Subject: radio-controlled tracked robot kit

Hello,

We sell pin-and-beam building sets to children of eight and up. We want a 4-in-1 set led by a radio-controlled robot: an upright figure with a head and two arms, riding on a pair of tracks. Please design this robot. The other three builds will follow later and should reuse as many of its pieces as possible. We plan for 50,000 sets a year.

The pieces must join with those our customers already own: an 8 mm grid, 4.9 mm pin holes with counterbores of 6.2 by 0.8 mm, and cross axles 4.75 mm over the tips with 1.85 mm arms. A child builds it and takes it apart by hand, so no joint may need more than 60 N of push.

It stands under 300 mm high and weighs under 700 g. Its base, with anything that sticks out at the ends, stays within 220 mm wide and 180 mm long. It drives indoors on hard floors and short carpet at 0.4 m/s or more, turns on the spot, and neither stalls nor tips on a 10 degree slope. Children will hold the tracks still; that must do no harm.

Our handset and charging lead are settled: 2.4 GHz radio, and 5 V by USB. The drive is rated at 3.7 V and 3.3 W, and one charge gives 0.65 hours of driving. The battery must not be reachable without a tool.

Head and arms are posed by hand and stay where they are put. The head turns at least 80 degrees each way. Each arm lifts sideways through 35 degrees, swings through 90 and bends at the elbow through 80. The hands carry nothing. The eye should glow when the robot is on, with no wires for the child to connect or reach.

Regards

**Design reasoning**

**What the tracks have to push**

At the 700 g limit the robot weighs 6.9 N. A 10 degree slope takes 6.9 × sin 10° = 1.2 N, or 0.6 N a track. Turning on the spot is harder, because the tracks scrub sideways. With 93 mm on the floor, 160 mm between tracks and a friction of 0.8, each track needs 6.9 × 0.8 × 93 / (4 × 160) = 0.8 N. At a sprocket radius of 27 mm that is 0.022 N m. This sizes the drive.

**A triangle of links, not a low belt**

A one-piece rubber belt is quick to fit, but its length suits only one wheel layout, and three more builds are to come. I use separate links of 12 mm pitch, 29 a side, which snap together. Every second link or so carries a soft pad, 15 a side.

A low oval track would have the driven wheel on the floor, with ground knocks going into the gearbox axle. I raise the 14-tooth sprocket to 66 mm and let two 10-tooth wheels carry the weight on axles in the side frames. This costs height. There is no tensioner: the rear run hangs and takes up the slack.

The sprocket's middle sits 29 mm beyond the last beam that its axle bears in. At the stalled pull of 4.3 N, derived below, it bends with 4.3 × 29 / 7 mm³ = 18 MPa. With the drive's twist and a full cell added I reckon on under 40 MPa, against acetal's yield of some 65 MPa. I estimate that the links' hooks yield at about 38 N.

A bent skid runs ahead of each front wheel, its tip 3 mm off the floor and 38 mm past the axle. It catches the robot after about 5 degrees of nosing over.

**Two motors and three small gear stages**

Steering by track speed needs a motor a side. A 130-size motor turns at 13,000 rpm free. One sprocket turn moves the track 14 × 12 = 168 mm, so 0.4 m/s needs 143 rpm. Three stages of 10 to 38 teeth give 54.9 to 1, hence 237 rpm and 0.66 m/s free. At rated torque the motor takes 0.45 A and keeps (3.7 − 0.45 × 2.76) / (3.7 − 0.135 × 2.06) = 72% of that speed: 0.48 m/s.

Two stages would need wheels of about 74 teeth, 37 mm across at module 0.5. The case floor lies only 12.4 mm under the output axle, so such a wheel would push it down by more than 6 mm.

Rated torque at the sprocket is 0.0007 × 54.9 × 0.8 = 0.031 N m against the 0.022 needed. Stalled, it is 0.116 N m, or 4.3 N of pull. The output gear runs in a 7 mm journal in the case and a 3.6 mm one in the motor cradle. A 1 mm floor in its socket stops the drive axle short of the other gears.

**A closed box for everything electrical**

Motors, gears, cell and board share one case between the tracks, closed by four screws. The cell is a 650 mAh lithium pouch, in a walled pocket that parts it from motors and board, with foam that leaves it room to swell.

A held motor takes 3.7 / 2.76 = 1.3 A. The controller is to cut off any motor that takes over 0.6 A for half a second, with a resettable fuse behind it. The slide switch is rated at 0.5 A, so it works a transistor and does not carry the motor current. Four motor leads and three cell leads end in two keyed plugs, all inside the case.

**A body built from beams**

A moulded torso shell would build faster, but would serve no other build. I stand two 15-hole beams on the chassis and close them with panels that have pin holes on the same grid. One flat panel serves as bumper, belly and back. The kit gears on the outside mesh with nothing: the two below the chest are trim, and the one on each shoulder axle keeps the joint from sliding off. The strut beside each upper arm is fixed at both ends, so it is only a sprung spacer.

**Joints that stay where they are put**

Ratchets would hold firmly but pose in steps, and motors would add mass up high. Friction is enough: an arm of about 17 g with its centre 38 mm out asks 0.017 × 9.81 × 0.038 = 0.006 N m.

Shoulder lift and elbow turn on slit acetal pins of 5.05 mm in 4.89 mm holes, meant to hold 0.02 N m. The other end of the shoulder pin sits in a 4.85 mm hole. The swing uses a slit eye bored 4.69 mm, sprung on the 4.75 mm axle. The neck turns on an ordinary friction pin, and a lug behind it stops the head at 90 degrees before the light guides wind up.

**Light in the eye without a wire**

A lamp in the head would need a lead across the neck. The lamps stay on the board, and two 4 mm clear TPU rods carry the light round through the waist panel and up to the back of the head. One ends on a clear axle behind the eye, the other on a clear pin in the brow. A slack bow behind the neck lets the head turn.

**Moulding a kit that grips**

The links alone come to 58 × 50,000 = 2.9 million a year, so every kit piece is injection moulded apart from the coiled strut spring and the bought light guides. Beams, panels and wheels are ABS. Friction pins, plain axles, gears and links are acetal, which slides and springs. Eye and light pins are polycarbonate, pads TPE.

Beams part at mid-thickness, and their holes taper 0.7 degrees each way from the middle. Holes across a beam need slides. Ribs on the pins stand 0.08 mm over the hole. Axle holes grip only two opposite tips, by 0.06 mm, or 0.04 mm in straight sockets, so that they can spring oval. This works only if the moulds hold these sizes within 0.02 mm. The angled connectors need a slide for each of their two sockets.

**Order of building and repair**

In the factory the right case half lies on its side and takes gears, cradle with motors, cell and board from above. The plugs go in while half of the board still stands out, then the left half closes. The child pins the chassis to this unit, builds frames, wheels and tracks, then bumper, torso, arms and head. To reach the cell, the torso, the bumper, the rear cross beam, the left track and the beams on that side come off first, then the four screws.

**Check against the brief**

- Height: met, 262 mm to the ear tips.
- Base: met, 198 mm wide and 160 mm long over the skids.
- Mass: met by estimate, 580 g; to be weighed.
- Grid, holes and axles: met. A few friction seats are deliberately tighter than 4.9 mm.
- Push by hand: to be tested. The worst estimate is 49 N, for an axle at the ends of the moulds' tolerance.
- Speed: 0.48 m/s at rated torque and 3.7 V, by calculation; to be tested with the cell nearly empty. At that torque 0.4 m/s takes 3.3 V, so the controller must cut off no lower.
- Turning on the spot: torque suffices; carpet to be tested.
- 10 degree slope: torque suffices. I estimate that it tips at 24 degrees backward, the worst way. A start uphill, ramped over 0.3 s, uses about 22 of those, and almost all 24 on a full cell. The ramp must grow to 0.5 s, which uses about 18, and stops in reverse need one too; this still needs a test. The skids touch at the foot of a ramp and may drag on carpet; if they hold the robot back, they must sit higher.
- Held tracks: to be tested; it depends on controller software still to be written.
- Drive rating: met, 2 × 0.45 × 3.7 = 3.3 W. Lamps and radio add 0.16 W.
- Running time: 0.65 Ah / 0.95 A = 0.68 hours, only 5% over the target; to be tested. A cell that loses more than that with age falls short, so a larger one, with its pocket, has to be found.
- Battery behind screws: met.
- Radio and USB charging: planned on the board, whose circuit is still to be laid out.
- Head and arm travel: met, with the other joints left as first built. Head 90 degrees each way, lift 42 on the worse side, swing 106, elbow 93. Clearance in other poses is still to be worked out.
- Holding a pose: lift and elbow met when new by estimate, 0.02 N m against 0.006. What the swing's slit eye holds has yet to be calculated, and so has the neck's hold against the pull of the light guides. The shoulder lift may relax to about 0.01 N m, still above 0.006; to be tested over time.
- Glowing eye without wires: built in; brightness to be tested.

design.py (build123d, millimetres) builds the pieces and their assembly, and ends with product, the parts list, where each made piece names the folder of its shop programs. Part 1 of 3:

FILE: design.py
"""Tracked robot of a pin-and-beam building kit. It faces -y, and its left is +x."""

from contextlib import contextmanager
from functools import cache
from itertools import product as pairs_of
from math import acos, asin, atan2, cos, degrees, hypot, pi, radians, sin, sqrt, tan

from build123d import *


# Pin-and-beam system: grid, beam section, pin hole, cross axle
PITCH = 8
WIDE = 7.4
THICK = 7.8
THIN = 3.9
HOLE = 4.9
RECESS = 6.2  # counterbore that takes a pin's lip or collar
RECESS_DEEP = 0.8
AXLE = 4.75
AXLE_ARM = 1.85
GRIP = 0.08  # interference of the pins' ribs in their holes; a brick kit's moulds hold pins, axles and holes to 0.02
AXLE_GRIP = 0.06  # interference of a drafted axle hole on two opposite tips of the axle
SOCKET_GRIP = 0.04  # the same in a straight hole, which grips over its whole depth
AXLE_PLAY = 0.08  # over the arms' flanks and the other two tips, so that the hole can spring oval
FRICTION_HOLE = 4.89  # straight seat that the neck or an arm turns in
TIGHT_HOLE = 4.85  # drafted seat that holds the other end of a shoulder's spring pin
SQUEEZE = 0.06  # by which a slit eye is sprung on its axle
PRESS = 0.06  # interference round the motors and their shafts
DOWEL_PRESS = 0.02  # only until the case shuts the gear pins in
END_PLAY = 0.15  # pins and axles end this far short of the grid
LEAD_IN = 0.4
DRAFT = 0.7
SKIN = 1.4
GROOVE = 0.6  # engraved panel lines
GROOVE_DEEP = 0.3
POCKET = [(-0.95, 2.7), (0, 1.35), (0.95, 2.7)]  # core between two holes of a beam
POCKET_DEEP = 2.4
BEND = degrees(atan2(4, 3))  # bent beams follow a 3-4-5 triangle

# Pins: an end goes in with 10 to 20 N and pulls out with 20 to 30 N; its prongs bend by under 2%
SHANK = 4.8  # slides in the pin hole
PIN_BORE = 3.1
COLLAR = 5.9
LIP = 5.3  # over the two beads, which fade into the shank toward the slit
LIP_BACK = 45  # slope of a bead's back, which cams the prongs in at a pull
LIP_LAND = 0.1
PIN_TIP = (4.5, 4.76)  # every pin's end face, over shank and beads: it starts in the tightest hole
SLIT = 1.3
SLIT_DEEP = 6.4
PIN_RIB = 1.6  # diameter of the four friction ribs, which stand GRIP over the hole
SPRING_PIN = (5.05, 5.55, 3.3, 5.6)  # shank, lip, bore, depth of the slit: an arm joint holds 0.02 N m, and the arm's weight asks 0.006
SPRING_SLIT = 1.9  # along one side of a spring pin

# Connectors
LEG = 11.8  # from the pin hole to the end of a leg
LEG_D = 7.2
LEG_FLATS = 6.7
ANGLE_FLATS = 6.4  # over an angle connector's legs, which swing past the strut's eye at the elbow
EYE_SLIT = 1.1
STRUT_BEND = 30  # of the belly struts and the elbows, so that their ends fall on the grid
TRIM_BEND = 22.5
SHOULDER_TWIST = 45  # between the shoulder's two axes
BUSH_WAIST = 6.7
BUSH_FLANGE = 1.3
BUSH_SLOT = (3, 1)
GUIDE = 4  # light guide
GUIDE_SEAT = (3.7, 4.2)  # tapered seat that wedges its soft end: floor, mouth
GUIDE_BORE = 2.8  # through the clear pin that lights the brow
GUIDE_FLOOR = 1
EYE_STEM = 22.4  # clear cross axle from the guide's end to the middle of the eye

# Track
LINKS = 29
LINK_PITCH = 12
LINK_WIDE = 38
LINK_LONG = 11
PLATE = (2.2, 4.4)  # inner and outer face, from the hinge line
RIB = 1.1
TREAD_DEEP = 1
BAR = 3
BAR_PLAY = 0.2
CLAW_MOUTH = 2.7  # the bar snaps in with 2.4% of strain in the hook
LUG = (1.9, 3.1, 2)  # from, to, radius
CLAW = (3.3, 5.3, 3)  # the hooks bear 8 MPa at stall, and yield at 38 N of pull
TAB = 1.7  # the plate backs the hooks this far past the hinge
NOTCH = 1.8  # in the plate, over the bar
GUSSET = (3.1, 0.8, 2.5)  # beside each claw: from the link's middle, thick, long
PAD = (24, 8, 2.2)
PAD_PEG = (5.2, 2.9)  # hollow and soft: it is squeezed through the link and swells behind it
SPROCKET_TEETH = 14
IDLER_TEETH = 10
WHEEL_WIDE = 15.8
WHEEL_FLANGE = 3.2
WHEEL_WALL = 1.9
DRUM_UNDER = 4.6  # drum radius under the pitch circle
TOOTH_OVER = 0.7
TRACK_I = 10  # grid place of a track's middle
FRONT_AXLE = (-7, -5)
IDLER_TIE = (0, -3, 5)  # a straight beam from this hole, so many pitches long, and a bent beam from the next carry the rear axle
IDLER_ARM = (1, -1)
REAR_AXLE = (IDLER_TIE[0] + sqrt(IDLER_TIE[2] ** 2 - (FRONT_AXLE[1] - IDLER_TIE[1]) ** 2), FRONT_AXLE[1])
SPROCKET_WINDOWS = (14.4, 17.8)
SPROCKET_DIMPLES = (19.1, 1, 30)  # radius of their ring, diameter, count
TRACK_START = 6.5  # first hinge behind the front axle

# Trim
HUB = (18, 15.8)
HUB_GROOVES = [(6.2, 8.2), (10.6, 13.2)]
HUB_GROOVE_D = 13.4
HUB_SPOKES = 10
CURVE = [(-3.9, 2), (-1.9, 11.2), (3.6, 19.5)]  # outer arc of the curved panels
PLATE_FOOT = (-3.6, 4.7)  # shoulder plate, from its lug
PLATE_CURVE = [(-3.6, 18.2), (8.2, 24), (26, 27.3)]
CHEST_CURVE = [(-9.3, -0.9), (-6.1, 16), (1.5, 30.7)]
CHEST_LINE = [(7.3, 6.8), (4.5, 9.7), (4.5, 22.2), (7.3, 24.9)]
CHEST_CORE = ((-5.2, 1), 2.4)  # hollow in the lower lug
CHEST_LEAN = 15
CHEST_NOTCH = (5.6, 29.3)  # in front of the upper lug: wide, floor
WAIST_RELIEF = (29, -1.4)  # at the lower corners: from, top
FLAT_RELIEF = (11.3, 20.7, 1.8)  # along a flat panel's edges: from, to, deep
FAIRING_PLAN = [(0, 5), (0, -16), (19, -16), (34, -9), (40, -3), (39, 5)]
FAIRING_WIDE = 11  # between the centres of its rounded edges
FAIRING_CROWN = 12.6
FAIRING_SOCKET = 9.5  # from the base
FAIRING_BASE = 5.6  # depth of the holes in the base
HAND_PLAN = [(0, -4.5), (0, 11.3), (32, 7.2), (37, 4.4), (37, -0.8), (33, -4.5)]
HAND_CURVE = [(-3.7, 4), (3, 4.5), (11.5, 2.2)]
EAR_PLAN = [(2, -10), (9, -9), (22, -2.5), (22, 2.5), (13, 3.9), (2, 3.9)]
EAR_LINES = [[(4, -1.6), (14.5, -0.8)], [(4, -5), (9.5, -4.6)]]
SIDE_HOLES = (20, 28)  # along a fairing
FAIRING_LINES = [[(3, -11), (3, 0)], [(3, -7), (31, -7)]]
EYE = 16
EYE_STUDS = (4.9, 4.4, 2.2)  # four rings inside it: from its axis, outside, inside
FOOT_SLOT = (4.2, 4, 1.1)  # shows the neck pin: above the sole, long, wide
STRUT_BARREL = 16
STRUT_ROD = 4
STRUT_SEAT = 6
SPRING = {"wire": 0.6, "outer": 7, "active_coils": 4, "free_length": 14, "fitted_length": 4 * PITCH - STRUT_BARREL - STRUT_SEAT}

SHOULDER_LIFT = 36
SHOULDER_SWING = {1: 29, -1: 36}
ELBOW_BEND = 33
EAR_LEAN = 18
EYE_ABOVE_NECK = 16.3
NECK_STOP = (3, 5.8, 10.8, 1.8)  # lug behind the neck: wide, from, to, high

# Power unit; y and z count from the drive axle
CASE_HALF = 27.9
CASE_WALL = 1.6
CASE_ROUND = 2.4
CASE_FRONT, CASE_BACK, CASE_FLOOR, CASE_TOP, CASE_TOE = -11.9, 27.9, -12.4, 62.9, 19.9
CASE_OUTLINE = [(-CASE_TOE, CASE_FLOOR), (CASE_TOE, CASE_FLOOR), (CASE_TOE, 12), (CASE_BACK, 20), (CASE_BACK, CASE_TOP), (CASE_FRONT, CASE_TOP), (CASE_FRONT, 3.9), (-CASE_TOE, 3.9)]
SCREW_IN = 4.2  # from the outside of the case
SCREWS = [(SCREW_IN - CASE_TOE, CASE_FLOOR + SCREW_IN), (CASE_TOE - SCREW_IN, CASE_FLOOR + SCREW_IN), (CASE_FRONT + SCREW_IN, 46), (CASE_BACK - SCREW_IN, 46)]
SCREW = (2.2, 9.5, 4.2, 1.8)  # tapping screw 2.2 x 9.5: thread, length, head, head height
SCREW_SEAT = 7.5
SCREW_BOSS = 7
SPIGOT = (4.4, 6)  # they pilot the left half before it meets a pin, the journal or the board
MODULE = 0.5
PINION_TEETH = 10
WHEEL_TEETH = 38
SHIFT = 0.3
BACKLASH = 0.1
STAGE = WHEEL_TEETH / PINION_TEETH
CENTRES = MODULE * (PINION_TEETH + WHEEL_TEETH) / 2
GEAR_X = (15.3, 18, 20.7)  # inner faces of the three wheels
GEAR_WIDE = 2.2
GEAR_LONG = 6
GEAR_GAP = 0.2
GEAR_PLAY = 0.1  # in the gears' straight bores and journals; with all play taken up, the contact ratio is 1.2
PIN_PLAY = 0.05  # round the gear pins' free ends
JOURNAL = 7
OUTPUT_WIDE = 3.3
OUTPUT_FLOOR = 1  # stops the drive axle short of the gears
STUB = (3.6, 14)  # the output gear's inner journal, whose end takes the push when that axle goes in: diameter, end
STUB_BOSS = (6, 2)  # in the cradle: outside, core
GEAR_PIN = (2, 20, 6.7)  # dowel pin ISO 2338, carried at both ends: diameter, length, inner end
MOTOR_D, MOTOR_FLATS, MOTOR_BODY, MOTOR_CAP, MOTOR_TABS = 20.1, 15.1, 25, 5, 3
MOTOR_SHAFT, MOTOR_SHAFT_L, MOTOR_BOSS, MOTOR_BOSS_H = 2, 9, 6.1, 1.6
MOTOR_FACE = 13.4
MOTOR_APART = 16.6
MOTOR_POST = (2.8, 4.8, 3)  # keeps a motor in its pocket: diameter, inward and up from the shaft
MOTOR_RPM, MOTOR_RATED, EFFICIENCY = 13000, 0.0007, 0.8
VOLTS, MOTOR_OHMS, LOOP_OHMS = 3.7, 2.06, 0.7  # the loop: cell, fuses, switch, bridge and shunt
MOTOR_IDLE, MOTOR_TORQUE = 0.135, 0.0022  # A, and N m an ampere
MOTOR_STALL = MOTOR_TORQUE * (VOLTS / (MOTOR_OHMS + LOOP_OHMS) - MOTOR_IDLE)
SLEEVE = 1.2
CASE_MIDDLE = (CASE_FRONT + CASE_BACK) / 2
SECOND = (CENTRES * sin(radians(5)), CENTRES * cos(radians(5)))
FIRST = (CASE_MIDDLE, SECOND[1] + sqrt(CENTRES**2 - (CASE_MIDDLE - SECOND[0]) ** 2))
MOTORS = {s: (CASE_MIDDLE - s * MOTOR_APART / 2, FIRST[1] + sqrt(CENTRES**2 - MOTOR_APART**2 / 4)) for s in (1, -1)}
CELL = (42, 20, 8)  # with its protection board
CELL_TAPE = (30, 15, 1.5)  # foam on the cell, squeezed by a third, which leaves it room to swell
CELL_Z = 42.2
CELL_POCKET = (20.4, 9, 1.6)  # wide, high, wall
CELL_PLAY = 0.3  # to the ribs at its ends
CELL_RIBS = (-8, 0, 8)
BOARD = (51.6, 35.4, 1.2)
BOARD_Z = 55  # the switch's pins stay 1.2 clear of the pocket's roof
BOARD_PLAY = 0.15
BOARD_GROOVE = (10.5, 15.5, 1.8)  # at its ends: from, to, deep
BOARD_RAIL = (6, 0.8)  # over its front edge: from the seam, lap
BOARD_RIBS = 9  # under it, on the cell's pocket
BOARD_NOTCH = (3, -7, 9)  # for the leads: deep, from, to
SWITCH = (8.5, 3.7, 3.5)
SWITCH_LEVER = (2, 1.5, 5)
SWITCH_TRAVEL = 2
SWITCH_PINS = 2.5
SWITCH_HOLE = 0.9
SWITCH_Y = 2  # from the board's middle
LEVER_PLAY = (0.9, 0.6)  # round the lever's travel, for the board's float
PORTS_Z = BOARD_Z + 2.4
USB_WINDOW = (12, 8.7)  # for a micro-USB plug of 10.6 x 8.5
VENTS = (15, 1.2, (8, 11.5, 15))  # long, wide, behind the board's middle; the last lies over the charging lamp
PLUGS = {"motor": (16.5, -3.6), "cell": (14.5, 5.7)}  # from the board's middle; both sockets stand out of the open right half
PLUG_PITCH = {"motor": 1.2, "cell": 1.5}
PLUG_HIGH = 0.9
LEAD = {"motor": 0.9, "cell": 1.1}  # AWG 28 and AWG 24
LAMP = (19, PORTS_Z)  # x, z
LAMP_BOSS = (6.4, 5)

X, Y, Z = Vector(1, 0, 0), Vector(0, 1, 0), Vector(0, 0, 1)
CUT, KEEP = Mode.SUBTRACT, Mode.INTERSECT
UP = (Align.CENTER, Align.CENTER, Align.MIN)
DOWN = (Align.CENTER, Align.CENTER, Align.MAX)
BOTH = (1, -1)
SLOPE = tan(radians(DRAFT))
BACKWARD = Plane((0, 0, 0), x_dir=X, z_dir=-Y)  # its sketches are (x, z), and it grows toward the robot's face


def pitch_radius(teeth):
    return LINK_PITCH / 2 / sin(pi / teeth)


AXLE_Z = pitch_radius(IDLER_TEETH) + PLATE[1] + PAD[2] - FRONT_AXLE[1] * PITCH


# Features that the pieces share


def outline(points, radius=0, sharp=()):
    """A polygon; with a radius its corners are rounded, but for those listed as sharp."""
    area = sum(a[0] * b[1] - a[1] * b[0] for a, b in zip(points, [*points[1:], points[0]]))
    with BuildSketch() as shape:
        Polygon(*(points if area > 0 else points[::-1]), align=None)
        if radius:
            fillet([v for v in shape.vertices() if all(hypot(v.X - x, v.Y - y) > 0.01 for x, y in sharp)], radius)
    return shape.sketch


def turned(points):
    """A solid of revolution about z from (radius, z) points."""
    with BuildPart() as part:
        with BuildSketch(Plane.XZ):
            add(outline(points))
        revolve(axis=Axis.Z)
    return part.part


def prism(sketch, plane, amount, taper=0, both=False):
    """The sketch laid on the plane and extruded; a taper narrows it away from the plane."""
    solids = []
    for face, way in pairs_of(sketch.faces(), BOTH if both else (1 if amount > 0 else -1,)):
        solid = Solid.extrude(face, Z * way * abs(amount))
        solids.append(solid.draft(solid.faces().filter_by(Axis.Z, reverse=True), Plane((0, 0, 0), z_dir=Z * way), taper) if taper else solid)
    return plane * (Part() + solids)


def rectangle(x0, x1, y0, y1):
    return outline([(x0, y0), (x1, y0), (x1, y1), (x0, y1)])


def slot(a, b, wide):
    with BuildSketch() as shape:
        with Locations(Location(((a[0] + b[0]) / 2, (a[1] + b[1]) / 2), degrees(atan2(b[1] - a[1], b[0] - a[0])))):
            SlotCenterToCenter(hypot(b[0] - a[0], b[1] - a[1]), wide)
    return shape.sketch


def disc(d, at=(0, 0)):
    with BuildSketch() as shape:
        with Locations(at):
            Circle(d / 2)
    return shape.sketch


def stem(at, to, d):
    """A round end that widens by the draft toward the skin it hangs from."""
    far, way = hypot(to[0] - at[0], to[1] - at[1]), degrees(atan2(to[1] - at[1], to[0] - at[0]))
    foot = (-d / 2 * sin(radians(DRAFT)), d / 2 * cos(radians(DRAFT)))
    with BuildSketch() as shape:
        with BuildLine():
            ThreePointArc(foot, (-d / 2, 0), (foot[0], -foot[1]))
            Polyline(foot, (far, d / 2 + far * SLOPE), (far, -d / 2 - far * SLOPE), (foot[0], -foot[1]))
        make_face()
    return Location(at, way) * shape.sketch


def arched(before, arc, after):
    """An outline of straight runs and one arc through three points."""
    with BuildSketch() as shape:
        with BuildLine():
            ThreePointArc(*arc)
            Polyline(arc[2], *after, *before, arc[0])
        make_face()
    return shape.sketch


def inset(arc, by):
    """The three points of an arc, moved toward its centre."""
    centre = Edge.make_three_point_arc(*arc).arc_center
    return [tuple(Vector(p) + (centre - Vector(p)).normalized() * by)[:2] for p in arc]


def line(points):
    """The trace of an engraved line."""
    with BuildSketch() as shape:
        for a, b in zip(points, points[1:]):
            add(slot(a, b, GROOVE))
    return shape.sketch


@cache
def cross():
    with BuildSketch() as shape:
        Rectangle(PITCH, AXLE_ARM)
        Rectangle(AXLE_ARM, PITCH)
        Circle(AXLE / 2, mode=KEEP)
    return shape.sketch


@cache
def cross_bore(grip=AXLE_GRIP, wider=0):
    """The section of an axle hole: its two ends along x grip, and its flanks carry the torque."""
    half = (AXLE_ARM + AXLE_PLAY + wider) / 2
    with BuildSketch() as shape:
        add(disc(AXLE - grip + wider) & rectangle(-PITCH, PITCH, -half, half))
        add(disc(AXLE + AXLE_PLAY + wider) & rectangle(-half, half, -PITCH, PITCH))
    return shape.sketch


@cache
def pin_hole(thick=THICK, d=HOLE):
    """A pin hole along z, drafted from its middle; a friction seat, of any other size than these two, is straight."""
    floor, drafted = thick / 2 - RECESS_DEEP, d in (HOLE, TIGHT_HOLE)
    half = [(d / 2 + (floor * SLOPE if drafted else 0), floor), (RECESS / 2, floor), (RECESS / 2 + SLOPE, floor + 1), (0, floor + 1)]
    return turned([*[(d / 2, 0)] * drafted, *half, *[(r, -z) for r, z in half[::-1]]])


@cache
def side_hole(deep=THICK):
    """A pin hole for one side core: its mouth lies at z = 0, and it runs down."""
    return turned([(0, 2), (RECESS / 2, 2), (RECESS / 2, -RECESS_DEEP), (HOLE / 2, -RECESS_DEEP), (HOLE / 2, -deep), (0, -deep)])


@cache
def cross_hole(thick=THICK):
    """An axle hole along z, drafted from its middle."""
    return prism(cross_bore(), Plane.XY, thick / 2 + 0.1, -DRAFT, both=True)


@cache
def socket(deep=THICK):
    """A blind axle hole: its mouth lies at z = 0, and it runs down."""
    with BuildPart() as part:
        add(prism(cross_bore(SOCKET_GRIP), Plane.XY.offset(-deep), deep + 0.1))
        add(turned([(0, 0.1), (AXLE_ARM / 2 + 0.9, 0.1), (AXLE_ARM / 2, -0.8), (0, -0.8)]))
    return part.part


def shaft(z0, z1):
    """A length of cross axle with a lead-in at both ends."""
    r = AXLE / 2
    with BuildPart() as part:
        add(prism(cross(), Plane.XY.offset(z0), z1 - z0))
        add(turned([(0, z0), (r - LEAD_IN, z0), (r + LEAD_IN, z0 + 2 * LEAD_IN), (r + LEAD_IN, z1 - 2 * LEAD_IN), (r - LEAD_IN, z1), (0, z1)]), mode=KEEP)
    return part.part


def pin_bore(units, d=PIN_BORE):
    end = units * PITCH - END_PLAY
    return turned([(0, 0), (d / 2 - end * SLOPE / units, 0), (d / 2, end), (0, end)])


@cache
def prong(units, sizes=(SHANK, LIP, PIN_BORE, SLIT_DEEP)):
    """One end of a friction pin along +z: half a collar, a ribbed shank, and two prongs with a bead each.
    A bead is the shank's own circle set outward, so that all of it passes the hole once its prong has given way.
    A long end has a second slit under the ribs of its first piece; a spring pin's is oversize and needs neither."""
    shank, lip, inside, deep = sizes
    r, rise, collar, sprung = shank / 2, (lip - shank) / 2, COLLAR / 2, shank > HOLE
    end, foot, back = units * PITCH - END_PLAY, units * PITCH - RECESS_DEEP - 0.2, 1 / tan(radians(LIP_BACK))
    crest, rib = foot + rise * back, PIN_RIB / 2
    shank_tip, bead_tip = (d / 2 for d in PIN_TIP)
    with BuildPart() as part:
        add(turned([(0, 0), (collar, 0), (collar, RECESS_DEEP), (r, RECESS_DEEP), (r, end - LEAD_IN), (shank_tip, end), (0, end)]))
        with Locations((rise, 0), (-rise, 0)):
            add(turned([(0, foot - 0.1 * back), (r - rise - 0.1, foot - 0.1 * back), (r, crest), (r, crest + LIP_LAND), (bead_tip - rise, end), (0, end)]))
        for middle in [] if sprung else [(n + 0.5) * PITCH for n in range(units)]:
            with PolarLocations((HOLE + GRIP) / 2 - rib, 4, 45):
                add(Pos(0, 0, middle) * turned([(0, -2.4), (rib - 0.2, -2.4), (rib, -1.6), (rib, 1.6), (rib - 0.2, 2.4), (0, 2.4)]))
        add(pin_bore(units, inside), mode=CUT)
        add(prism(slot((0, end - deep + SLIT / 2), (0, end + 1), SLIT), Plane.XZ, PITCH, both=True), mode=CUT)
        if units > 1 and not sprung:
            add(prism(slot((0, RECESS_DEEP + SLIT / 2 + 0.1), (0, PITCH - SLIT / 2), SLIT), Plane.XZ, PITCH, both=True), mode=CUT)
    return part.part


def hourglass():
    """The two cores between neighbouring holes that lie along x."""
    return outline(POCKET) + outline([(x, -y) for x, y in POCKET])


def facing(at, way):
    """A place whose z points that way, with a cross lying square to the piece."""
    way = Vector(way)
    return Plane(at, x_dir=Z if abs(way.Z) < 0.9 else X, z_dir=way).location


# Beams


def beam(*legs, thick=THICK, side_d=HOLE):
    """Legs are (start, angle, holes). Holes: o pin, t tight pin, + axle, s pin from the side."""
    holes, gaps = {}, []
    with BuildSketch() as plan:
        for start, angle, kinds in legs:
            way = Vector(cos(radians(angle)), sin(radians(angle)))
            spots = [Vector(start) + way * PITCH * n for n in range(len(kinds))]
            holes |= {(round(p.X, 4), round(p.Y, 4)): kind for p, kind in zip(spots, kinds)}
            gaps += [Location((a + b) / 2, (0, 0, angle + turn)) for a, b, p, q in zip(spots, spots[1:], kinds, kinds[1:]) if "s" not in p + q for turn in (0, 180)]
            add(slot(tuple(spots[0]), tuple(spots[-1]), WIDE))
        nose = spots[-1].X if kinds[-1] == "s" else None
        if nose:
            add(rectangle(nose, nose + WIDE, -WIDE / 2, WIDE / 2))
    with BuildPart() as part:
        add(prism(plan.sketch, Plane.XY, thick / 2, DRAFT, both=True))
        if nose:
            add(prism(slot((-PITCH, 0), (nose - (THICK - WIDE) / 2, 0), THICK), Plane.XZ, PITCH, both=True), mode=KEEP)
        cores = [Pos(*at) * {"o": pin_hole(thick), "t": pin_hole(thick, TIGHT_HOLE), "+": cross_hole(thick), "s": Rot(90, 0, 0) * pin_hole(d=side_d)}[kind] for at, kind in holes.items()]
        if thick == THICK:
            pocket = prism(outline(POCKET), Plane.XY.offset(thick / 2), -POCKET_DEEP, DRAFT)
            cores += [gap * face * pocket for gap in gaps for face in (Rot(0, 0, 0), Rot(0, 180, 0))]
        add(cores, mode=CUT)
    return part.part


def straight(holes, thick=THICK):
    return beam(((0, 0), 0, holes), thick=thick)


def make_ring():
    with BuildPart() as ring:
        add(prism(disc(THICK), Plane.XY, THICK / 2, DRAFT, both=True))
        add(pin_hole(), mode=CUT)
    return ring.part


def make_beam_2():
    return straight("o+")


def make_beam_3():
    return straight("o" * 3)


def make_beam_5():
    return straight("o" * 5)


def make_beam_7():
    return straight("o" * 7)


def make_beam_9():
    return straight("t" + "o" * 7 + "t")  # as the shoulder bar, it carries an arm's spring pin in each end


def make_beam_13():
    return straight("o" * 13)


def make_two_way_beam_7():
    return straight("os" * 3 + "o")


def make_two_way_beam_11():
    return straight("os" * 5 + "o")


def make_spine_beam():
    return straight("os" + "o" * 13)


def make_cross_block():
    return straight("os")


def make_neck_block():
    wide, near, far, high = NECK_STOP
    with BuildPart() as block:
        add(beam(((0, 0), 0, "os+"), side_d=FRICTION_HOLE))
        add(prism(rectangle(PITCH + near, PITCH + far, WIDE / 2 - 0.4, PITCH / 2 + high), Plane.XY, wide / 2, DRAFT, both=True))
    return block.part


def make_arm_block():
    return straight("+ss")


def make_thin_beam():
    return straight("+o+", THIN)


def make_boss_beam():
    with BuildPart() as part:
        add(straight("+oo+", THIN))
        with Locations((3 * PITCH, 0, 0)):
            add(prism(disc(WIDE - 0.2), Plane.XY.offset(THIN / 2), PITCH / 2, DRAFT))
            add(prism(cross_bore(wider=AXLE_GRIP), Plane.XY.offset(THIN / 2), PITCH, -DRAFT), mode=CUT)
    return part.part


def make_large_l_beam():
    return beam(((0, 0), 0, "o" * 5), ((0, 0), 90, "o" * 3))


def make_small_l_beam():
    return beam(((0, 0), 0, "ooo+"), ((0, 0), 90, "oo"))


def make_t_beam():
    return beam(((0, -PITCH), 90, "ooo"), ((0, 0), 0, "ooo"))


def make_skid():
    return beam(((0, 0), 0, "ooooo+"), ((0, 0), 180 - BEND, "ooo+"))


def make_idler_arm():
    return beam(((0, 0), 0, "oooo"), ((0, 0), 180 - BEND, "oooo"))


def make_jaw_beam():
    return beam(((0, 0), BEND / 2, "+oo"), ((0, 0), 180 - BEND / 2, "+oo"))


def make_chest_beam():
    return beam(((0, 0), 90 - CHEST_LEAN, "+o"), (tuple(chest_beam_hole(0)), 90 - CHEST_LEAN + BEND, "ooo"))


def chest_beam_hole(n):
    knee, rise = radians(90 - CHEST_LEAN), radians(90 - CHEST_LEAN + BEND)
    return Vector(cos(knee) + n * cos(rise), sin(knee) + n * sin(rise)) * PITCH


def make_head_frame():
    """The eye's hole is the origin, x points up; the foot takes the neck pin, and its toes meet the neck's stop."""
    sole, half = 0.1 - EYE_ABOVE_NECK, THICK / 2
    ankle = sole + NECK_STOP[3] + 0.2
    with BuildSketch() as plan:
        add(slot((2 * PITCH, -PITCH), (2 * PITCH, PITCH), WIDE))
        add(rectangle(sole, 2 * PITCH, -WIDE / 2, WIDE / 2))
        add(outline([(ankle, -THICK), (ankle + RECESS, -THICK), (ankle + RECESS, THICK), (ankle, THICK)], 2))
    with BuildPart() as frame:
        add(prism(plan.sketch, Plane.XY, half, DRAFT, both=True))
        add(prism(rectangle(sole + 0.05, ankle + 1, -PITCH + 1.4, PITCH - 1.4), Plane.XY.offset(-NECK_STOP[0] / 2), NECK_STOP[0] / 2 - half, DRAFT))
        add(cross_hole(), mode=CUT)
        with Locations((PITCH, 0), *[(2 * PITCH, n * PITCH) for n in (-1, 0, 1)]):
            add(pin_hole(), mode=CUT)
        add(facing((sole, 0, 0), -X) * socket(EYE_ABOVE_NECK - PITCH / 2), mode=CUT)
        with Locations(*[(ankle + RECESS / 2, s * 5.2) for s in BOTH]):
            add(prism(disc(2.2), Plane.XY, PITCH / 2, -DRAFT, both=True), mode=CUT)
        above, long, wide = FOOT_SLOT
        add(prism(slot((sole + above, (wide - long) / 2), (sole + above, (long - wide) / 2), wide), Plane.XY, -PITCH / 2, -DRAFT), mode=CUT)
    return frame.part


# Pins, axles and bushes


def pin(units):
    with BuildPart() as part:
        add(prong(units))
        add(Rot(0, 180, 0) * prong(1))
    return part.part


def make_pin():
    return pin(1)


def make_long_pin():
    return pin(2)


def spring_pin(units):
    """An arm's pivot: oversize and open along one side, so that it presses outward in every hole."""
    with BuildPart() as part:
        add(prong(units, SPRING_PIN))
        add(Rot(0, 180, 0) * prong(1, SPRING_PIN))
        Box(SPRING_SLIT, PITCH, 6 * PITCH, align=(Align.CENTER, Align.MIN, Align.CENTER), mode=CUT)
    return part.part


def make_spring_pin():
    return spring_pin(1)


def make_long_spring_pin():
    return spring_pin(2)


def make_axle_pin():
    with BuildPart() as part:
        add(Rot(0, 180, 0) * prong(1))
        Cylinder(COLLAR / 2, RECESS_DEEP, align=DOWN)
        add(shaft(-RECESS_DEEP, PITCH - END_PLAY))
    return part.part


def spool(z0, z1):
    """A bush's outside: two flanges and a slotted waist."""
    rim, waist, middle, (long, wide) = WIDE / 2, BUSH_WAIST / 2, (z0 + z1) / 2, BUSH_SLOT
    with BuildPart() as part:
        add(turned([(0, z0), (rim, z0), (rim, z0 + BUSH_FLANGE), (waist, z0 + BUSH_FLANGE + 0.5), (waist, z1 - BUSH_FLANGE - 0.5), (rim, z1 - BUSH_FLANGE), (rim, z1), (0, z1)]))
        add(prism(slot((0, middle - (long - wide) / 2), (0, middle + (long - wide) / 2), wide), Plane.XZ, PITCH, both=True), mode=CUT)
    return part.part


def make_bush():
    with BuildPart() as bush:
        add(spool(-THICK / 2, THICK / 2))
        add(cross_hole(), mode=CUT)
    return bush.part


def make_half_bush():
    with BuildPart() as bush:
        Cylinder(WIDE / 2, THIN)
        chamfer(bush.edges().filter_by(GeomType.CIRCLE), LEAD_IN)
        add(cross_hole(THIN), mode=CUT)
    return bush.part


def make_bush_pin():
    with BuildPart() as part:
        add(Rot(0, 180, 0) * prong(2))
        add(spool(0, THICK))
        add(Pos(0, 0, THICK) * socket(), mode=CUT)
    return part.part


def guide_cup():
    """Wedges a light guide's end against a clear floor."""
    floor, mouth = (d / 2 for d in GUIDE_SEAT)
    return turned([(0, 0), (WIDE / 2, 0), (WIDE / 2, THICK), (mouth + LEAD_IN, THICK), (mouth, THICK - LEAD_IN), (floor, GUIDE_FLOOR), (0, GUIDE_FLOOR)])


def make_guide_socket():
    """A clear long pin: it holds the brow, and its tip glows there."""
    with BuildPart() as part:
        add(Rot(0, 180, 0) * prong(2, (SHANK, LIP, GUIDE_BORE, SLIT_DEEP)))
        add(guide_cup())
    return part.part


def make_eye_stem():
    """A polished light pipe on the eye's axis, which also keys jaw, frame and eye; its frosted tip lies just under the dome."""
    with BuildPart() as part:
        add(shaft(-EYE_STEM, GUIDE_FLOOR))
        add(guide_cup())
    return part.part


def axle(units):
    return shaft(END_PLAY, units * PITCH - END_PLAY)


def make_axle_2():
    return axle(2)


def make_axle_3():
    return axle(3)


def make_axle_5():
    return axle(5)


def make_drive_axle():
    return axle(9.5)


def make_stop_axle():
    with BuildPart() as part:
        add(axle(5))
        with Locations((0, 0, END_PLAY)):
            Cylinder(COLLAR / 2, RECESS_DEEP - 0.05, align=UP)
    return part.part


# Connectors: the pin hole runs along z, the first leg along +x


def boss():
    return prism(disc(THICK), Plane.XY, THICK / 2, DRAFT, both=True)


def leg(z0, z1, flats=LEG_FLATS, turn=45):
    """A connector's leg along z, with four flats."""
    r = LEG_D / 2
    with BuildPart() as part:
        add(turned([(0, z0), (r - LEAD_IN, z0), (r, z0 + LEAD_IN), (r, z1 - LEAD_IN), (r - LEAD_IN, z1), (0, z1)]))
        Box(flats, flats, 8 * PITCH, rotation=(0, 0, turn), mode=KEEP)
    return part.part


def connector(sockets, twist=0, hole=FRICTION_HOLE, flats=(LEG_FLATS, 45)):
    """Legs at the given angles, each with an axle socket."""
    with BuildPart() as part:
        add(boss())
        for angle in sockets:
            along = Rot(0, 0, angle) * facing((0, 0, 0), X)
            add(along * leg(0, LEG, *flats))
            add(along * Pos(0, 0, LEG) * Rot(0, 0, twist) * socket(), mode=CUT)
        add(pin_hole(d=hole), mode=CUT)
    return part.part


def make_end_connector():
    return connector([0])


def make_shoulder_connector():
    """Its eye is slit: the two jaws spring on the arm's axle and hold the swing."""
    with BuildPart() as part:
        add(connector([0], twist=90 - SHOULDER_TWIST, hole=AXLE - SQUEEZE))
        add(prism(rectangle(-PITCH, 0, -EYE_SLIT / 2, EYE_SLIT / 2), Plane.XY, PITCH / 2, -DRAFT, both=True), mode=CUT)
    return part.part


def make_straight_connector():
    return connector([0, 180], hole=HOLE)


def make_angle_connector():
    return connector([0, 180 - STRUT_BEND], flats=(ANGLE_FLATS, 0))


def make_shallow_connector():
    return connector([0, 180 - TRIM_BEND], hole=HOLE, flats=(ANGLE_FLATS, 0))


def eye_axle(units, d):
    with BuildPart() as part:
        add(prism(disc(d), Plane.XY, THICK / 2, DRAFT, both=True))
        add(facing((0, 0, 0), X) * turned([(0, 0), (COLLAR / 2, 0), (COLLAR / 2, PITCH / 2), (0, PITCH / 2)]))
        add(facing((0, 0, 0), X) * shaft(PITCH / 4, (units + 0.5) * PITCH - END_PLAY))
        add(pin_hole(), mode=CUT)
    return part.part


def make_eye_axle():
    return eye_axle(1, THICK)


def make_long_eye_axle():
    return eye_axle(2, WIDE)


def make_cross_pin():
    with BuildPart() as part:
        add(boss())
        add(facing((0, 0, 0), X) * turned([(0, -PITCH / 2), (COLLAR / 2, -PITCH / 2), (COLLAR / 2, PITCH / 2), (0, PITCH / 2)]))
        for s in BOTH:
            add(Plane((s * PITCH / 2, 0, 0), x_dir=Y, z_dir=X * s) * prong(1))
        add(pin_hole(), mode=CUT)
    return part.part


def make_joiner():
    with BuildPart() as joiner:
        add(leg(0.1 - PITCH, PITCH - 0.1))
        for s in BOTH:
            add(facing((0, 0, s * (PITCH - 0.1)), Z * s) * socket(PITCH), mode=CUT)
    return joiner.part


def strut_eye():
    with BuildPart() as eye:
        add(prism(disc(WIDE), Plane.XY, THICK / 2, DRAFT, both=True))
    return eye.part


def make_strut_barrel():
    with BuildPart() as barrel:
        add(strut_eye())
        with Locations(facing((0, 0, 0), X)):
            Cylinder(LEG_D / 2, STRUT_BARREL, align=UP)
            with Locations((0, 0, PITCH / 2)):
                Cylinder(STRUT_ROD / 2 + 0.1, STRUT_BARREL, align=UP, mode=CUT)
        add(cross_hole(), mode=CUT)
    return barrel.part


def make_strut_rod():
    tip = 4 * PITCH - STRUT_BARREL + 6
    with BuildPart() as rod:
        add(strut_eye())
        add(facing((0, 0, 0), X) * turned([(0, 0), (COLLAR / 2, 0), (COLLAR / 2, STRUT_SEAT - 1.6), (LEG_D / 2, STRUT_SEAT - 1.6), (LEG_D / 2, STRUT_SEAT), (STRUT_ROD / 2, STRUT_SEAT), (STRUT_ROD / 2, tip - LEAD_IN), (STRUT_ROD / 2 - LEAD_IN, tip), (0, tip)]))
        add(cross_hole(), mode=CUT)
    return rod.part


def make_strut_spring():
    with BuildPart() as spring:
        Cylinder(SPRING["outer"] / 2, SPRING["fitted_length"], align=UP)
        Cylinder(SPRING["outer"] / 2 - SPRING["wire"], SPRING["fitted_length"], align=UP, mode=CUT)
    return spring.part


# Gears and wheels


@cache
def toothed(module, teeth, shift=0, addendum=1):
    """Involute teeth of 20 degrees; the first lies on +x."""
    pressure, radius = radians(20), module * teeth / 2
    base, tip, root = radius * cos(pressure), radius + module * (addendum + shift), radius - module * (1.25 - shift)
    involute = lambda a: tan(a) - a
    half = lambda r: (module * (pi / 2 + 2 * shift * tan(pressure)) - BACKLASH / 2) / 2 / radius + involute(pressure) - involute(acos(min(base / r, 1)))
    low = max(base, root)
    at = lambda r, s, n=0: (r * cos(2 * pi * n / teeth + s * half(r)), r * sin(2 * pi * n / teeth + s * half(r)))
    with BuildLine() as tooth:
        for s in BOTH:
            ThreePointArc(at(low, s), at((low + tip) / 2, s), at(tip, s))
            if low > root:
                Line(at(root, s), at(low, s))
        Line(at(tip, -1), at(tip, 1))
        Line(at(root, 1), at(root, -1, 1))
    return Face(Wire([edge.rotate(Axis.Z, 360 * n / teeth) for n in range(teeth) for edge in tooth.edges()]))


def double_bevel(teeth):
    tip, half = teeth / 2 + 1, THICK / 2
    with BuildPart() as gear:
        add(prism(toothed(1, teeth, addendum=0.85), Plane.XY, half, both=True))
        add(turned([(0, -half), (tip - 1.9, -half), (tip, -1.6), (tip, 1.6), (tip - 1.9, half), (0, half)]), mode=KEEP)
        add(cross_hole(), mode=CUT)
    return gear.part


def make_gear_12():
    return double_bevel(12)


def make_gear_20():
    with BuildSketch() as pockets:
        Circle(7.4)
        add(outline([(-3.5, -2), (-2, -2), (-2, -3.5), (2, -3.5), (2, -2), (3.5, -2), (3.5, 2), (2, 2), (2, 3.5), (-2, 3.5), (-2, 2), (-3.5, 2)]), mode=CUT)
        Rectangle(2 * PITCH, RIB, mode=CUT)
        Rectangle(RIB, 2 * PITCH, mode=CUT)
    with BuildPart() as gear:
        add(double_bevel(20))
        for s in BOTH:
            add(prism(pockets.sketch, Plane.XY.offset(s * THICK / 2), -s * 3, DRAFT), mode=CUT)
    return gear.part


def wheel(teeth, hole_rings):
    """A drum with a notched flange for the links' bars; a notch lies on +x."""
    radius, half, web = pitch_radius(teeth), WHEEL_WIDE / 2, WHEEL_WALL / 2
    drum, lean = radius - DRUM_UNDER, half * SLOPE
    side = [(WIDE / 2, THICK / 2), (WIDE / 2 + 0.05, web), (drum - WHEEL_WALL - lean, web), (drum - WHEEL_WALL, half), (drum - lean, half), (drum, WHEEL_FLANGE / 2), (radius + TOOTH_OVER - 0.5, WHEEL_FLANGE / 2), (radius + TOOTH_OVER, WHEEL_FLANGE / 2 - 0.5)]
    with BuildSketch() as notch:
        add(disc(BAR + 0.6, (radius, 0)))
        add(outline([(radius - 0.6, -BAR / 2 - 0.2), (radius + 2, -BAR / 2 - 1.2), (radius + 2, BAR / 2 + 1.2), (radius - 0.6, BAR / 2 + 0.2)]))
    with BuildPart() as part:
        add(turned([(0, THICK / 2), *side, *[(r, -z) for r, z in side[::-1]], (0, -THICK / 2)]))
        with PolarLocations(0, teeth):
            add(prism(notch.sketch, Plane.XY, WHEEL_FLANGE / 2, -DRAFT, both=True), mode=CUT)
        for at, count, start in hole_rings:
            with PolarLocations(at, count, start):
                add(prism(disc(WIDE - 0.2), Plane.XY, THICK / 2 - RECESS_DEEP, DRAFT, both=True))
                add(prism(disc(HOLE), Plane.XY, THICK / 2, -DRAFT, both=True), mode=CUT)
        add(cross_hole(), mode=CUT)
    return part.part


def make_idler():
    return wheel(IDLER_TEETH, [(8.6, 6, 0)])


def make_sprocket():
    with BuildSketch() as windows:
        Circle(SPROCKET_WINDOWS[1])
        Circle(SPROCKET_WINDOWS[0], mode=CUT)
        with PolarLocations(0, 3, 30):
            Rectangle(6 * PITCH, 4.4, mode=CUT)
        fillet(windows.vertices(), 1)
    with BuildPart() as sprocket:
        add(wheel(SPROCKET_TEETH, [(8.6, 6, 0)]))
        add(turned([(13.1, 0), (13.15, 3), (14.25, 3), (14.3, 0), (14.25, -3), (13.15, -3)]))
        with PolarLocations(0, 6, 30):
            add(prism(rectangle(13.7, pitch_radius(SPROCKET_TEETH) - DRUM_UNDER - 0.7, -0.7, 0.7), Plane.XY, 3, DRAFT, both=True))
        add(prism(windows.sketch, Plane.XY, WHEEL_WALL / 2 + 0.1, both=True), mode=CUT)
        ring, d, count = SPROCKET_DIMPLES
        with PolarLocations(ring, count):
            add([prism(disc(d), Plane.XY.offset(s * (WHEEL_WALL / 2 - GROOVE_DEEP)), s * 2 * GROOVE_DEEP) for s in BOTH], mode=CUT)
    return sprocket.part


def make_hub():
    """The bumper's ribbed end: the open side lies at z = 0."""
    r, long, floor = HUB[0] / 2, HUB[1], HUB_GROOVE_D / 2
    ribs = [p for a, b in HUB_GROOVES for p in ((r, a - 0.3), (r - 0.3, a), (floor, a + 0.1), (floor, b - 0.1), (r - 0.3, b), (r, b + 0.3))]
    with BuildSketch() as spokes:
        Circle(r - 1.2)
        Circle(WIDE / 2, mode=CUT)
        with PolarLocations(0, HUB_SPOKES // 2):
            Rectangle(3 * r, RIB, mode=CUT)
    with BuildPart() as hub:
        add(turned([(0, 0), (3.45, 0), (3.6, long - 2.6), (floor - 1.4, long - 2.6), (floor - 1.3, 4.8), (r - 1.4, 4.8), (r - 1.3, 0), (r - 0.1, 0), *ribs, (r, long - LEAD_IN), (r - LEAD_IN, long), (0, long)]))
        add(prism(spokes.sketch, Plane.XY.offset(long), -0.8, DRAFT), mode=CUT)
        add(Pos(0, 0, long / 2) * cross_hole(long), mode=CUT)
    return hub.part


# Track: x across, z outward; the bar lies at -y, the claws at +y


def claw_mouth():
    with BuildSketch() as mouth:
        add(disc(BAR + BAR_PLAY, (LINK_PITCH / 2, 0)))
        add(outline([(LINK_PITCH / 2 + s * w, z) for s, run in ((1, 1), (-1, -1)) for w, z in [(CLAW_MOUTH / 2, 0), (CLAW_MOUTH / 2, -1.4), (BAR / 2 + 0.5, -3)][::run]]))
    return mouth.sketch


def make_link():
    hinge, half, end, inner, outer = LINK_PITCH / 2, LINK_LONG / 2, LINK_WIDE / 2, *PLATE
    gap, cheek = CLAW[1] + BAR_PLAY, hinge - CLAW[2] - BAR_PLAY
    with BuildSketch() as treads:
        for s, t in pairs_of(BOTH, BOTH):
            add(rectangle(s * (PITCH + 1.5), s * (end - SKIN - 0.4), t * RIB / 2, t * (half - RIB)))
        add(rectangle(-PITCH + 1.5, PITCH - 1.5, -half + NOTCH + RIB, half - RIB))
        with Locations((PITCH, 0), (-PITCH, 0)):
            Circle(RECESS / 2 + 1, mode=CUT)
    with BuildPart() as link:
        with BuildSketch(Plane.XY.offset(inner)):
            Rectangle(LINK_WIDE, LINK_LONG)
            add(rectangle(-gap, gap, -hinge, -half + NOTCH), mode=CUT)
            add(rectangle(-CLAW[1], CLAW[1], 0, hinge + TAB))
        extrude(amount=outer - inner, taper=3)
        add(prism(outline([(-end - 1, inner - 1), (end + 1, inner - 1), (end + 1, outer - 1.8), (end - 1.8, outer + 1), (1.8 - end, outer + 1), (-end - 1, outer - 1.8)]), Plane.XZ, PITCH, both=True), mode=KEEP)
        add(prism(treads.sketch, Plane.XY.offset(outer), -TREAD_DEEP, 5), mode=CUT)
        lug = disc(2 * LUG[2], (-hinge, 0)) + rectangle(-hinge, 0, -LUG[2], LUG[2]) + rectangle(-half + NOTCH, 0, 0, inner)
        claw = (disc(2 * CLAW[2], (hinge, 0)) + rectangle(0, hinge, -LUG[2], inner)) & rectangle(0, LINK_PITCH, -LUG[2], outer)
        at, thick, long = GUSSET
        for s in BOTH:
            add(prism(lug, Plane.YZ.offset(s * LUG[0]), s * (LUG[1] - LUG[0])))
            add(prism(claw - claw_mouth(), Plane.YZ.offset(s * CLAW[0]), s * (CLAW[1] - CLAW[0])))
            add(prism(rectangle(-cheek, cheek, -LUG[2], inner), Plane.YZ.offset(s * LUG[0]), s * (CLAW[1] - LUG[0])))
            add(prism(outline([(s * CLAW[1], inner - long), (s * CLAW[1], inner), (s * (CLAW[1] + long), inner)]), BACKWARD.offset(-at), -thick))
            add(Pos(s * PITCH, 0, outer) * side_hole(outer - inner), mode=CUT)
        add(prism(disc(BAR, (-hinge, 0)), Plane.YZ, CLAW[1], both=True))
    return link.part


def make_pad():
    with BuildPart() as pad:
        with BuildSketch():
            SlotOverall(*PAD[:2])
        extrude(amount=PAD[2], taper=3)
        chamfer(pad.edges().group_by(Axis.Z)[-1], 0.7)
        r, long = PAD_PEG[0] / 2, PAD_PEG[1]
        with Locations((PITCH, 0), (-PITCH, 0)):
            add(turned([(0, 0), (r, 0), (r, 0.4 - long), (r - 0.4, -long), (1.2, -long), (1.1, -0.4), (0, -0.4)]))
    return pad.part


# Panels: x along them, the face toward -y


def curved_section(by=0):
    """The curved panels' outside, or what lies deeper than by under it."""
    low, back, top = -THICK / 2 + by, PITCH + THICK / 2, 2 * PITCH + THICK / 2 - 0.1 - by
    arc = inset(CURVE, by)
    return arched([(THICK / 2 + by, low), (-THICK / 2 + by, low + 0.1)], arc, [(back + by, top), (back + by, PITCH), (THICK / 2 + by, PITCH)])


def scoop(a, b, grow=0, radius=None):
    """The recess round the upper holes a to b."""
    half, low = WIDE / 2 - 0.1 + grow, 2 * PITCH - WIDE / 2 + 0.1 - grow
    return outline([(a * PITCH - half, low), (b * PITCH + half, low), (b * PITCH + half, 4 * PITCH), (a * PITCH - half, 4 * PITCH)], radius or (half - 0.1 if a == b else 1 + grow))


def curved_panel(units, low_holes, high_rows):
    end, face, back, high = units * PITCH / 2 - 0.1, PITCH - THICK / 2, PITCH + THICK / 2, 2 * PITCH
    outside = prism(curved_section(), Plane.YZ, end, both=True)
    with BuildPart() as panel:
        add(outside)
        add(prism(curved_section(SKIN), Plane.YZ, end + 1, both=True), mode=CUT)
        bosses = [prism(disc(WIDE, (n * PITCH, 0)), BACKWARD.offset(-THICK / 2), PITCH, -DRAFT) for n in low_holes]
        scoops = []
        for a, b in high_rows:
            scoops.append(prism(scoop(a, b), BACKWARD.offset(-face), 2 * PITCH, -DRAFT))
            scoops += [prism(Pos((n + 0.5) * PITCH, high) * hourglass(), BACKWARD.offset(-face), -POCKET_DEEP, DRAFT) for n in range(a, b)]
            bosses.append(prism(scoop(a, b, 1), BACKWARD.offset(-face - SKIN), 2 * PITCH, -DRAFT))
            bosses.append(prism(scoop(a, b, 0.1, 3.5), BACKWARD.offset(-back), PITCH, -DRAFT))
        for s, at in pairs_of(BOTH, [(0, 0), (PITCH, high)]):
            sleeve = prism(stem(at, (-PITCH, at[1]), WIDE), Plane.YZ.offset(s * end), -s * PITCH)
            bosses.append(sleeve & prism(rectangle(s * (end - THICK + 0.6), s * (end + 1), -PITCH, 3 * PITCH), BACKWARD.offset(-back), 3 * PITCH, -DRAFT))
        for piece in bosses:
            add(piece & outside)
        add(scoops, mode=CUT)
        for s in BOTH if low_holes else ():
            add(prism(rectangle(s * WAIST_RELIEF[0], s * (end - THICK + 0.3), -PITCH, WAIST_RELIEF[1]), BACKWARD.offset(-PITCH / 2), 2 * PITCH, -DRAFT), mode=CUT)
        add([facing((n * PITCH, 0, 0), Y) * pin_hole() for n in low_holes] + [facing((n * PITCH, PITCH, high), Y) * pin_hole() for a, b in high_rows for n in range(a, b + 1)], mode=CUT)
        add([facing((s * end, *at), X * s) * side_hole(THICK - 1.8) for s, at in pairs_of(BOTH, [(0, 0), (PITCH, high)])], mode=CUT)
    return panel.part


WAIST = (11, (-3, -1, 1, 3), ((-4, -2), (2, 4)))
FLANK = (7, (), ((-2, -2), (2, 2)))


def make_waist_panel():
    return curved_panel(*WAIST)


def make_flank_panel():
    return curved_panel(*FLANK)


FLAT_END, FLAT_EDGE = 3.5 * PITCH - 0.1, 1.5 * PITCH - 0.1
FLAT_FACE_HOLES = [(s * 2 * PITCH, t * PITCH) for s, t in pairs_of(BOTH, BOTH)]
FLAT_EDGE_HOLES = [(n * PITCH, t) for n, t in pairs_of((-3, -1, 1, 3), BOTH)]


def make_flat_panel():
    back, row = BACKWARD.offset(-THICK / 2), FLAT_EDGE - THICK + RECESS_DEEP
    with BuildSketch() as hollow:
        add(rectangle(1 - FLAT_END, FLAT_END - 1, -row, row))
        add(rectangle(-PITCH / 2 - 0.2, PITCH / 2 + 0.2, SKIN - FLAT_EDGE, FLAT_EDGE - SKIN))
        with Locations(*FLAT_FACE_HOLES):
            Circle(THICK / 2 + 0.2, mode=CUT)
        for s in BOTH:
            add(rectangle(s * (FLAT_END - THICK - 0.9), s * FLAT_END, -3.5, 3.5), mode=CUT)
    with BuildPart() as panel:
        add(prism(rectangle(-FLAT_END, FLAT_END, -FLAT_EDGE, FLAT_EDGE), back, THICK, DRAFT))
        fillet(panel.edges().group_by(Axis.Y)[0], 1)
        start, stop, deep = FLAT_RELIEF
        for x, z in FLAT_FACE_HOLES:
            s, t = x / abs(x), z / abs(z)
            bevel = outline([(-THICK / 2, t * (FLAT_EDGE - deep)), (deep - THICK / 2, t * FLAT_EDGE), (-THICK / 2, t * FLAT_EDGE)])
            add(prism(bevel, Plane.YZ.offset(s * start), s * (stop - start)) - prism(disc(WIDE, (x, z)), BACKWARD, PITCH), mode=CUT)
        add(prism(hollow.sketch, back, THICK - SKIN, DRAFT), mode=CUT)
        add([facing((x, 0, z), Y) * pin_hole() for x, z in FLAT_FACE_HOLES], mode=CUT)
        add([facing((x, 0, t * FLAT_EDGE), Z * t) * side_hole(THICK - RECESS_DEEP + 0.2) for x, t in FLAT_EDGE_HOLES], mode=CUT)
        add([facing((s * FLAT_END, 0, 0), X * s) * socket() for s in BOTH], mode=CUT)
        for t in BOTH:
            add(prism(line([(-11, t * 9.4), (-7.5, t * 5.4), (7.5, t * 5.4), (11, t * 9.4)]), BACKWARD.offset(THICK / 2 - GROOVE_DEEP), 1), mode=CUT)
    return panel.part


def plate_section(by=0):
    arc = inset(PLATE_CURVE, by)
    return arched([(arc[2][0] + by, PLATE_FOOT[1] - by), (PLATE_FOOT[0] + by, PLATE_FOOT[1] - by)], [(PLATE_FOOT[0] + by, arc[0][1] + by * 0.2), arc[1], (PLATE_CURVE[2][0] + by, arc[2][1])], [])

def make_shoulder_plate():
    face, foot, half = *PLATE_FOOT, 1.5 * PITCH - 0.1
    with BuildPart() as plate:
        add(prism(plate_section(), Plane.YZ, half, both=True))
        add(prism(plate_section(SKIN), Plane.YZ, half + 1, both=True), mode=CUT)
        add(prism(disc(WIDE) + outline([(face, 0), (2.4, 0), (2.4, foot + 1), (face + SKIN, foot + 9), (face, foot + 9)]), Plane.YZ, THICK / 2, both=True))
        add(prism(outline([(face - 1, 3.4), (0.8, 3.6), (0.8, foot + 0.6), (face, foot + 5.4), (face - 1, foot + 5.4)]), Plane.YZ, THICK / 2 - 1.1, both=True), mode=CUT)
        add(facing((0, 0, 0), X) * pin_hole(), mode=CUT)
    return plate.part


CHEST_LUG = (PITCH, 4 * PITCH)


def chest_section(by=0):
    """All that lies deeper than by under the chest panel's face."""
    arc = inset(CHEST_CURVE, by)
    return arched([(2 * PITCH, arc[0][1] - 4 * by)], arc, [(2 * PITCH, arc[2][1] + by)])


def make_chest_panel():
    half, low, top = 1.5 * PITCH - 0.1, CHEST_CURVE[0], CHEST_CURVE[2]
    with BuildSketch() as skin:
        with BuildLine():
            inner = inset(CHEST_CURVE, SKIN + 0.1)
            ThreePointArc(*CHEST_CURVE)
            ThreePointArc(*inner)
            Line(low, inner[0])
            Line(top, inner[2])
        make_face()
    with BuildPart() as panel:
        add(prism(skin.sketch, Plane.YZ, half, both=True))
        lines = [prism(line([(s * x, z) for x, z in CHEST_LINE]), BACKWARD, 2 * PITCH, both=True) for s in BOTH]
        deeper = prism(chest_section(GROOVE_DEEP), Plane.YZ, half, both=True)
        add([trace - deeper for trace in lines], mode=CUT)
        add(prism(disc(WIDE) + outline([(low[0] + 1, low[1] + 0.1), (-2, -3.1), (0, 3.7), (low[0] + 1.6, 4.6)]), Plane.YZ, THICK / 2, both=True))
        add(prism(disc(WIDE, CHEST_LUG) + outline([(top[0] - 0.6, top[1] - 2.3), (CHEST_LUG[0], CHEST_LUG[1] - WIDE / 2), CHEST_LUG, top]), Plane.YZ, THICK / 2, both=True))
        add(prism(rectangle(-PITCH, CHEST_LUG[0], CHEST_NOTCH[1], CHEST_LUG[1]) - disc(WIDE, CHEST_LUG), Plane.YZ, CHEST_NOTCH[0] / 2, both=True), mode=CUT)
        add(prism(disc(CHEST_CORE[1], CHEST_CORE[0]), Plane.YZ, THICK / 2, -DRAFT, both=True), mode=CUT)
        add(facing((0, 0, 0), X) * cross_hole(), mode=CUT)
        add(facing((0, *CHEST_LUG), X) * pin_hole(), mode=CUT)
    return panel.part


def make_left_rib_block():
    """The chest's side: its two pin holes lie along x at the origin and one pitch behind it."""
    half, low = THICK / 2, -4 * PITCH - WIDE / 2
    with BuildPart() as block:
        add(prism(outline([(-half, low), (PITCH + half, low), (PITCH + half, WIDE / 2), (-half, WIDE / 2)], 1.5), Plane.YZ.offset(-half), THICK, DRAFT))
        add(prism(rectangle(SKIN - half, half - SKIN, low + WIDE + 0.4, -PITCH / 2 - 0.4), Plane.YZ.offset(-half), THICK - SKIN, DRAFT), mode=CUT)
        with Locations(*[(0, 0, low + 2.4 + 3.2 * n) for n in range(9)]):
            add(prism(rectangle(half, PITCH + half + 1, -0.9, 0.9), Plane.YZ.offset(half), SKIN - THICK, DRAFT), mode=CUT)
        add([facing((0, y, 0), X) * pin_hole() for y in (0, PITCH)], mode=CUT)
        add(facing((0, -half, -4 * PITCH), -Y) * side_hole(THICK - SKIN), mode=CUT)
    return block.part


def make_right_rib_block():
    with BuildPart() as block:
        add(mirror(make_left_rib_block(), Plane.YZ, mode=Mode.PRIVATE))
    return block.part


# Fairings: x from the base to the tip, the face toward +z


def hung(plan, low):
    """A block that hangs from a fairing's skin down to z = low."""
    return prism(plan, Plane.XY.offset(low), 3 * PITCH, -DRAFT)


def side_beam(y0, y1, z):
    """The two cross holes' boss under a fairing."""
    a, b = SIDE_HOLES
    profile = stem((a, z), (a, z + PITCH), WIDE) + stem((b, z), (b, z + PITCH), WIDE) + rectangle(a, b, z - WIDE / 2, z + PITCH)
    return prism(profile, BACKWARD.offset(-y1 - 1), y1 - y0 + 2) & hung(rectangle(0, 5 * PITCH, y0 + 0.15, y1 - 0.15), z - WIDE / 2 - 0.1)


def side_cores(y, z, deep=POCKET_DEEP):
    """The hollows between those two holes, in the face at y."""
    return prism(Pos(sum(SIDE_HOLES) / 2, z) * hourglass(), BACKWARD.offset(-y), deep if y > 0 else -deep)


def fairing_section(by=0):
    """The shoulder fairing's outside, or what lies deeper than by under it."""
    r, far = WIDE / 2 - by, -FAIRING_WIDE
    corner = lambda y, s, angle: (y + s * r * cos(radians(angle)), PITCH + r * sin(radians(angle)))
    with BuildSketch() as section:
        with BuildLine():
            ThreePointArc(corner(0, 1, 0), corner(0, 1, 36), corner(0, 1, 72))
            ThreePointArc(corner(0, 1, 72), (far / 2, FAIRING_CROWN - by), corner(far, -1, 72))
            ThreePointArc(corner(far, -1, 72), corner(far, -1, 36), corner(far, -1, 0))
            Polyline(corner(far, -1, 0), (far - r, -PITCH), (r, -PITCH), corner(0, 1, 0))
        make_face()
    return section.sketch


FAIRING_BASE_HOLES = [(0, 0), (0, PITCH), (-PITCH, PITCH)]


def make_right_fairing():
    """A shell over three holes in its base, set in an L, two holes in its side, and a post with an axle socket."""
    half, long = WIDE / 2, 6 * PITCH
    outside = prism(fairing_section(), Plane.YZ, long)
    plan = outline(FAIRING_PLAN, 4, FAIRING_PLAN[:2])
    with BuildPart() as fairing:
        add(outside)
        add(prism(fairing_section(SKIN), Plane.YZ, long), mode=CUT)
        add(prism(plan, Plane.XY.offset(PITCH), PITCH), mode=KEEP)
        eye = prism(stem((0, 0), (0, 2 * PITCH), WIDE - 0.3), Plane.YZ, FAIRING_BASE + 1.2)
        post = hung(outline([(FAIRING_BASE + 0.1, -half + 0.1), (FAIRING_SOCKET + 3.5, -half + 0.1), (FAIRING_SOCKET + 3.5, half - 0.2), (FAIRING_BASE + 0.1, half - 0.2)], 1), -THICK / 2)
        row = prism(outline([(-PITCH - half - 0.3, PITCH - half - 0.3), (half - 0.5, PITCH - half - 0.3), (half - 0.5, 3 * PITCH), (-PITCH - half - 0.3, 3 * PITCH)], 3.4), Plane.YZ, PITCH) & hung(rectangle(-1, FAIRING_BASE + 1, -3 * PITCH, PITCH), 0)
        for piece in (eye, post, row, side_beam(-half, half - 0.3, PITCH)):
            add(piece & outside)
        add([facing((0, *at), -X) * side_hole(FAIRING_BASE) for at in FAIRING_BASE_HOLES], mode=CUT)
        add([facing((x, half, PITCH), Y) * side_hole(PITCH) for x in SIDE_HOLES], mode=CUT)
        add(side_cores(half, PITCH), mode=CUT)
        lines = prism(line(FAIRING_LINES[0]) + line(FAIRING_LINES[1]), Plane.XY.offset(PITCH), PITCH)
        add(lines - prism(fairing_section(GROOVE_DEEP), Plane.YZ, long), mode=CUT)
        add(facing((FAIRING_SOCKET, 0, -THICK / 2), Z) * prism(cross_bore(wider=2 * (THICK - 1) * SLOPE), Plane.XY, 13, DRAFT), mode=CUT)
    return fairing.part


def make_left_fairing():
    with BuildPart() as fairing:
        add(mirror(make_right_fairing(), Plane.XZ, mode=Mode.PRIVATE))
    return fairing.part


def hand_section(by=0):
    arc = [(y, z - by) for y, z in HAND_CURVE]
    return arched([(arc[2][0], -PITCH), (arc[0][0], -PITCH)], arc, [])


def make_left_hand():
    half, long = WIDE / 2, 5 * PITCH
    outside = prism(hand_section(), Plane.YZ, long)
    plan = outline(HAND_PLAN, 3, HAND_PLAN[:2])
    with BuildPart() as hand:
        add(outside)
        add(prism(hand_section(SKIN), Plane.YZ, long), mode=CUT)
        add(prism(plan, Plane.XY, PITCH), mode=KEEP)
        spine = prism(stem((0, 0), (0, PITCH), LEG_D), Plane.YZ, SIDE_HOLES[0] - half + 0.5)
        for piece in (spine, side_beam(-half, half, -1)):
            add(piece & outside)
        add(facing((0, 0, 0), -X) * socket(PITCH), mode=CUT)
        add(prism(slot((PITCH + 3, 0), (SIDE_HOLES[0] - half - 2, 0), 3.6), Plane.XY.offset(-half), half + 2.4, DRAFT), mode=CUT)
        add([facing((x, -half, -1), -Y) * side_hole(PITCH) for x in SIDE_HOLES], mode=CUT)
        add(side_cores(-half, -1), mode=CUT)
        lines = prism(line([(3, -2.6), (3, 9.8)]) + line([(3, 1.6), (33, 1.6)]), Plane.XY, PITCH)
        add(lines - prism(hand_section(GROOVE_DEEP), Plane.YZ, long), mode=CUT)
    return hand.part


def make_right_hand():
    with BuildPart() as hand:
        add(mirror(make_left_hand(), Plane.XZ, mode=Mode.PRIVATE))
    return hand.part


def make_right_ear():
    """Two pin holes along y under a blade."""
    half = WIDE / 2
    with BuildPart() as ear:
        add(prism(outline(EAR_PLAN, 1.5), Plane.XY.offset(half), SKIN, 5))
        profile = stem((0, 0), (0, half), WIDE) + stem((PITCH, 0), (PITCH, half), WIDE) + rectangle(0, PITCH, -half, half)
        add(prism(profile - (rectangle(-PITCH, 0, 0, PITCH) - disc(WIDE)), BACKWARD, PITCH, both=True) & hung(rectangle(-PITCH, 2 * PITCH, 0.1 - THICK / 2, THICK / 2 - 0.1), -half - 0.1))
        add([facing((x, 0, 0), Y) * pin_hole() for x in (0, PITCH)], mode=CUT)
        add([prism(line(trace), Plane.XY.offset(half + SKIN - GROOVE_DEEP), 1) for trace in EAR_LINES], mode=CUT)
    return ear.part


def make_left_ear():
    with BuildPart() as ear:
        add(mirror(make_right_ear(), Plane.XZ, mode=Mode.PRIVATE))
    return ear.part
